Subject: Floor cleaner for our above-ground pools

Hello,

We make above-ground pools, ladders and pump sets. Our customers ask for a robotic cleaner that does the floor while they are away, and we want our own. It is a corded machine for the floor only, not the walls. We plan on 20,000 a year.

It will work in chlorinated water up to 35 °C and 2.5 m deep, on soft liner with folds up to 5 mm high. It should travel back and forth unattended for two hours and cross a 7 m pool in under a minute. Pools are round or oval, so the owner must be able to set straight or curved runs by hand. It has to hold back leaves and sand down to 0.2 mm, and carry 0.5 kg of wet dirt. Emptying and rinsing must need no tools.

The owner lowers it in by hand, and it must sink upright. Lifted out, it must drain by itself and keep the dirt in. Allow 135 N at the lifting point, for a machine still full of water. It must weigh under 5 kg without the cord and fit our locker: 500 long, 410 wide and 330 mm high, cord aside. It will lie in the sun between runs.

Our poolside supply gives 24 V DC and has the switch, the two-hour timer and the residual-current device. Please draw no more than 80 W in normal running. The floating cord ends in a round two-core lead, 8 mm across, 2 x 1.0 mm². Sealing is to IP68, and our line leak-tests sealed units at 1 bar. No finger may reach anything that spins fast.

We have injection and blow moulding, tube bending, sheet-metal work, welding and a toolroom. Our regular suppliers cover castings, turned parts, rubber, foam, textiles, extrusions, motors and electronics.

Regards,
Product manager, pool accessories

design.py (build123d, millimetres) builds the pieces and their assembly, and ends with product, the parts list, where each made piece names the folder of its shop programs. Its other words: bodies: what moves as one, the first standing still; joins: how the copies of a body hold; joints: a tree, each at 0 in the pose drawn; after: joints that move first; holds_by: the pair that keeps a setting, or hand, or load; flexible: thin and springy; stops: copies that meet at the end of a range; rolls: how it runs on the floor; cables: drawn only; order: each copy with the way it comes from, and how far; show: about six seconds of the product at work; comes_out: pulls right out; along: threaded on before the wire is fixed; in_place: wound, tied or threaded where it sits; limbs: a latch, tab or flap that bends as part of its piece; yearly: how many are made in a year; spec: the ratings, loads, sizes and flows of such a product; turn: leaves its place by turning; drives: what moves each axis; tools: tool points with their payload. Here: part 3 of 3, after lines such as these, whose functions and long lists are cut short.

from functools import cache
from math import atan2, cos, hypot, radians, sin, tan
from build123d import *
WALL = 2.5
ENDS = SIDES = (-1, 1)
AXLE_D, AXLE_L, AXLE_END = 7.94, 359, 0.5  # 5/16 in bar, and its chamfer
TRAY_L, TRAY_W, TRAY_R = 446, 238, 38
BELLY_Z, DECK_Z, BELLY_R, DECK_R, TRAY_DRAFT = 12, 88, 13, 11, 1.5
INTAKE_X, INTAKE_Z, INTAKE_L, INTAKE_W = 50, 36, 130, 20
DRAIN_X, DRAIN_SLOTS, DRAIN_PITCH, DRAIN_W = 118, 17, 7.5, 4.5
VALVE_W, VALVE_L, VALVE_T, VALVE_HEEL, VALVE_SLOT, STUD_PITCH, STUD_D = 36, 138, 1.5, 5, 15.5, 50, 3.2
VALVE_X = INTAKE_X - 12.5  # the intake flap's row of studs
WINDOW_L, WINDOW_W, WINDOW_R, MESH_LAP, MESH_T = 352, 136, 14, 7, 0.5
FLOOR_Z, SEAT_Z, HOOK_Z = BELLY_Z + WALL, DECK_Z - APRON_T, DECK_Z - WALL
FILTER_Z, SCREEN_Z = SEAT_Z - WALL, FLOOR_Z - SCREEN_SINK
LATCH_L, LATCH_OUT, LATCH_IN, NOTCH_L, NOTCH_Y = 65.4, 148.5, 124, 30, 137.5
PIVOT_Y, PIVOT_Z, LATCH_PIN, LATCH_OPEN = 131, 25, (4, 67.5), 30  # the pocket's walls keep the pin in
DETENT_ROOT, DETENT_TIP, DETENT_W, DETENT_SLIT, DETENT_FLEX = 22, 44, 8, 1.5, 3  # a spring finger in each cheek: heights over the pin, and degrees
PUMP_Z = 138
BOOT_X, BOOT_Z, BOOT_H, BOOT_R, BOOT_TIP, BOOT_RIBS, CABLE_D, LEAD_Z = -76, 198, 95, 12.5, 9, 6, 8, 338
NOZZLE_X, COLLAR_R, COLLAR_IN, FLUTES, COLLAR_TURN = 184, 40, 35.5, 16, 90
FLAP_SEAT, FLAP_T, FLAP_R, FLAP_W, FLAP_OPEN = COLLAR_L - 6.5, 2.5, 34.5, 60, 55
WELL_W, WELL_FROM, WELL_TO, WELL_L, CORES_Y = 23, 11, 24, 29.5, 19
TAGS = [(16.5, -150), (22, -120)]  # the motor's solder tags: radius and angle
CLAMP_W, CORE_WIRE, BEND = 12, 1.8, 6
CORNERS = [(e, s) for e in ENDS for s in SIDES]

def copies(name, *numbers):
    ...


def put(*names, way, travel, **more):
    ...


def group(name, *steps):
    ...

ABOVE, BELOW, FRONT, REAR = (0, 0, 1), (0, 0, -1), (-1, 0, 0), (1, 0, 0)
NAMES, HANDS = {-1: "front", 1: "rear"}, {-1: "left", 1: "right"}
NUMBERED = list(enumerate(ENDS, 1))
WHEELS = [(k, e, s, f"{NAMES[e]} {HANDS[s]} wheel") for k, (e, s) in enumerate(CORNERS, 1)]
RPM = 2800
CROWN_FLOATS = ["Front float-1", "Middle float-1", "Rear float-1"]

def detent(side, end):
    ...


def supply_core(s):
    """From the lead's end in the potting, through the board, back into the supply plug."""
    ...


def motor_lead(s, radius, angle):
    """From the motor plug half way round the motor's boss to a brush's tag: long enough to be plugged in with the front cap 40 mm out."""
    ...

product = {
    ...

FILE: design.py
    "limbs": [
        *[{"name": f"{NAMES[e]} {name.lower()}", "of": f"{name}-{k}", "box": [[4, -VALVE_L, -0.1], [VALVE_W, VALVE_L, VALVE_T + 0.1]],
           "at": [e * (x + 4), 0, z + up * VALVE_T / 2], "axis": [0, -e * up, 0], "range": [0, angle]}
          for name, x, z, up, angle in (("Intake flap", VALVE_X, INTAKE_Z, 1, 60), ("Drain flap", DRAIN_X, BELLY_Z, -1, 20)) for k, e in NUMBERED],
        *[{"name": detent(s, e), "of": f"Latch-{k}", "at": [e * (LATCH_L - WALL) / 2, s * (LATCH_IN + DETENT_W / 2), PIVOT_Z + DETENT_ROOT + 0.5], "axis": [0, -e, 0], "range": [0, DETENT_FLEX],
           "box": [[e * s * LATCH_L / 2 - 4, LATCH_IN - PIVOT_Y - 1, DETENT_ROOT + 0.5], [e * s * LATCH_L / 2 + 4, LATCH_IN - PIVOT_Y + DETENT_W + 0.5, DETENT_TIP + 0.5]]} for k, s in NUMBERED for e in ENDS],
    ],
    "drives": [{"joint": "pump", "by": ["Motor stator-1", "Motor armature-1"], "rated": 0.2, "peak": 0.25, "speed": RPM * 6, "brake": False}],  # the peak is the board's current limit, 4.2 A
    "tools": [{"on": "Tray-1", "at": [0, 0, FLOOR_Z], "payload_kg": 0.5}],  # wet debris
    "rolls": {"along": [1, 0, 0], "wheels": [[name, f"Tyre-{k}"] for k, e, s, name in WHEELS]},
    # 24 V, 3.3 A (4.2 A peak): from the poolside supply, whose button and timer cut it, by the 10 m floating cord and the lead (2 x 1.0 mm2) to plug J1 and fuse F1.
    # Supply, cord and swivel stand apart, and the lead is drawn only to just above the boot
    # The motor's 20 W of heat go through the gap filler and the can's wall into the water, about 1.3 W/K or 16 K; thermistor R11 cuts it at 70 C.
    # 5 V, 20 mA: regulator U1, for the microcontroller U2, which times the runs and reads the motor's current (jam, dry running) and the thermistor, and for
    # comparator U3, which turns Q1 off for 35 microseconds whenever the shunt shows 4.2 A: at every start, reversal and jam, whatever U2 does.
    # Pump motor: MOSFET Q1 (38 A) over shunt R3, reversing relay K1 (8 A), the wider plug J2, two leads of 0.75 mm2 to the brushes. There is no brake or encoder.
    "cables": [
        {"d": CABLE_D, "finish": "grey rubber", "through": [["hood", [BOOT_X, 0, LEAD_Z], BELOW], ["hood", [BOOT_X, 0, BOOT_Z], BELOW], ["hood", [BOOT_X, 0, PUMP_Z + CORES_Y + BEND], BELOW]]},
        *[{"d": CORE_WIRE, "finish": finish, "through": supply_core(s)} for s, finish in ((-1, "red plastic"), (1, "black plastic"))],
        *[{"d": CORE_WIRE, "finish": finish, "through": motor_lead(s, *tag)} for s, tag, finish in zip(SIDES, TAGS, ("red plastic", "blue plastic"))],
    ],
    "order": [
        {"put": ["Tray-1"]},
        put("Intake flap-1", "Intake flap-2", way=ABOVE, travel=60),
        put("Squeegee-1", "Squeegee-2", way=ABOVE, travel=90),
        put("Drain flap-1", "Drain flap-2", way=BELOW, travel=20),
        *[step for k in (1, 2) for step in (group(f"screen {k}", {"put": [f"Drain frame-{k}"]}, *[put(f"Drain mesh-{2 * k - 2 + n}", way=BELOW, travel=30) for n, e in NUMBERED]),
                                             put(f"@screen {k}", way=ABOVE, travel=65))],
        put(*copies("Drain screw", 1, 2, 3, 4), way=ABOVE, travel=70),
        put("Ballast-1", "Ballast-2", way=ABOVE, travel=70),
        put(*copies("Ballast washer", 1, 2, 3, 4), way=ABOVE, travel=60),
        put(*copies("Ballast screw", 1, 2, 3, 4), way=ABOVE, travel=70),
        *[step for k in (1, 2) for step in (group(f"roller {k}", {"put": [f"Nose roller-{k}"]}, put(f"Roller pin-{k}", way=(0, 1, 0), travel=20)), put(f"@roller {k}", way=BELOW, travel=25))],
        put("Deck-1", way=ABOVE, travel=20),
        put(*copies("Deck screw", *range(1, 9)), way=BELOW, travel=80),
        put("Axle-1", "Axle-2", way=(0, 1, 0), travel=AXLE_L),
        *[step for k, e, s, name in WHEELS for step in (
            put(f"Spacer-{k}", way=(0, s, 0), travel=65),
            group(name, {"put": [f"Wheel-{k}"]}, put(f"Tyre-{k}", way=(0, s, 0), travel=40)),
            put(f"@{name}", way=(0, s, 0), travel=40),
            put(f"Thrust washer-{k}", way=(0, s, 0), travel=15),
            put(f"Axle clip-{k}", way=(0, s, 0), travel=15),
            group(f"disc {k}", {"put": [f"Wheel disc-{k}"]}, put(f"Wheel bar-{k}", way=(0, s, 0), travel=10), put(f"Hub cap-{k}", way=(0, s, 0), travel=12)),  # the nest backs the disc round its hole
            put(f"@disc {k}", way=(0, s, 0), travel=15))],
        group("filter", {"put": ["Filter mesh-1"]}, put("Filter frame-1", way=ABOVE, travel=10)),  # it is joined in the mould
        put("@filter", way=ABOVE, travel=20),
        group("board", {"put": ["Control board-1"]}, put("Supply plug-1", "Motor plug-1", way=REAR, travel=20)),
        group("front end", {"put": ["Front cap-1"]}, put("Shaft seal-1", way=FRONT, travel=40), put("Lead gland-1", way=ABOVE, travel=20),
              {"put": ["Potting-1"], "in_place": "poured"}, put("Can O-ring-1", way=REAR, travel=15), put("@board", way=REAR, travel=15), put(*copies("Board screw", 1, 2, 3), way=REAR, travel=30)),
        group("rear end", {"put": ["Rear cap-1"]}, put("Shaft seal-2", way=REAR, travel=40), put("Wave washer-1", way=FRONT, travel=20), put("Can O-ring-2", way=FRONT, travel=15)),
        # the closed can is tested from outside, in a pressure bell at 1 bar, by the fall in pressure
        group("pump", {"put": ["Motor can-1"]}, put("Motor stator-1", "Motor armature-1", way=REAR, travel=190), {"put": ["Heat paste-1"], "in_place": "poured"},
              put("@front end", way=FRONT, travel=100), put("@rear end", way=REAR, travel=80),
              *[step for k, e in NUMBERED for step in (
                  put(*copies("Can screw", *range(4 * k - 3, 4 * k + 1)), way=(e, 0, 0), travel=50), put(f"Shoulder washer-{k}", way=(e, 0, 0), travel=40),
                  put(f"Propeller-{k}", way=(e, 0, 0), travel=40), put(f"Propeller washer-{k}", way=(e, 0, 0), travel=25), put(f"Propeller nut-{k}", way=(e, 0, 0), travel=25),
                  put(f"Duct-{k}", way=(e, 0, 0), travel=60), put(*copies("Duct screw", 2 * k - 1, 2 * k), way=(e, 0, 0), travel=65),
                  put(f"Collar O-ring-{k}", way=(e, 0, 0), travel=20), put(f"Nozzle seal-{k}", way=(e, 0, 0), travel=25))]),
        group("hood", {"put": ["Hood-1"]}, put("Handle-1", way=ABOVE, travel=20), put("Handle screw-1", "Handle screw-2", way=BELOW, travel=120),
              put("Cable boot-1", way=BELOW, travel=220), put("Cable clamp-1", way=BELOW, travel=120), put("Cable clamp screw-1", "Cable clamp screw-2", way=BELOW, travel=110),
              put(*CROWN_FLOATS, way=BELOW, travel=110), put("Cable ferrule-1", way=BELOW, travel=120),  # on the lead, which is drawn up through clamp and boot
              put("@pump", way=BELOW, travel=100), put("Motor clamp-1", "Motor clamp-2", way=BELOW, travel=60), put(*copies("Pump screw", *range(1, 9)), way=BELOW, travel=65),
              put("Float-1", "Float-2", way=BELOW, travel=60), put(*copies("Float washer", 1, 2, 3, 4), way=BELOW, travel=40), put(*copies("Float screw", 1, 2, 3, 4), way=BELOW, travel=50),
              *[step for k, e in NUMBERED for step in (
                  put(f"Nozzle collar-{k}", way=(e, 0, 0), travel=90), put(f"Collar washer-{k}", way=(e, 0, 0), travel=60), put(f"Collar screw-{k}", way=(e, 0, 0), travel=65),
                  put(f"Outlet flap-{k}", way=(e, 0, 0), travel=15), put(f"Flap pin-{k}", way=(0, 1, 0), travel=100))]),
        put("@hood", way=ABOVE, travel=60),
        *[step for k, s in NUMBERED for step in (
            group(f"{HANDS[s]} latch", {"put": [f"Latch-{k}"]}, put(f"Latch pin-{k}", way=REAR, travel=70)),
            {"put": [f"@{HANDS[s]} latch"], "turn": {"at": [0, s * PIVOT_Y, PIVOT_Z], "axis": [-s, 0, 0], "angle": LATCH_OPEN - 2}, "path": [[0, 0, -9], [0, s * 50, 0]]})],
        put(*copies("Keeper washer", 1, 2, 3, 4), way=BELOW, travel=15),
        put(*copies("Keeper screw", 1, 2, 3, 4), way=BELOW, travel=30),
    ],
    "show": [
        {"move": {"rear collar": COLLAR_TURN}, "seconds": 0.6},
        {"move": {"rear flap": FLAP_OPEN, "front intake flap": 50, "rear intake flap": 50, "pump": -360}, "seconds": 0.5},
        {"move": {"roll": -350, "pump": -2160}, "seconds": 1.6, "steady": True},
        {"move": {"rear flap": 0, "front flap": FLAP_OPEN, "front collar": -45}, "seconds": 0.6},
        {"move": {"roll": 0, "pump": 0}, "seconds": 1.6, "steady": True},
        {"move": {"front flap": 0, "front intake flap": 0, "rear intake flap": 0, **{detent(s, e): DETENT_FLEX for e, s in CORNERS}}, "seconds": 0.3},
        {"move": {"left latch": LATCH_OPEN, "right latch": LATCH_OPEN}, "seconds": 0.4},
        {"move": {"hood lift": 100}, "seconds": 0.8},
    ],
    "spec": {"size": [TRAY_L, 366, None], "grams": 4100,
             "volts": 24, "watts": 80, "ip": 68,
             "loads": [{"on": "Handle-1", "newtons": 135, "way": list(ABOVE)}, {"in": "Motor can-1", "bar": 1}],  # lifted out full of water; the leak test
             "flows": [{"of": "water", "bar": 0.035, "in": start, "out": end, "bore": 8, "open": {f"{NAMES[e]} intake flap": 60, f"{NAMES[e]} flap": FLAP_OPEN}} for e in ENDS
                       for start, end in (([e * INTAKE_X, 0, INTAKE_Z - 2 * WALL], [e * WINDOW_L / 4, WINDOW_W / 8, FILTER_Z - 10]),
                                          ([e * WINDOW_L / 4, WINDOW_W / 8, FILTER_Z + 10], [e * (NOZZLE_X - 2), 0, PUMP_Z]))]},
}
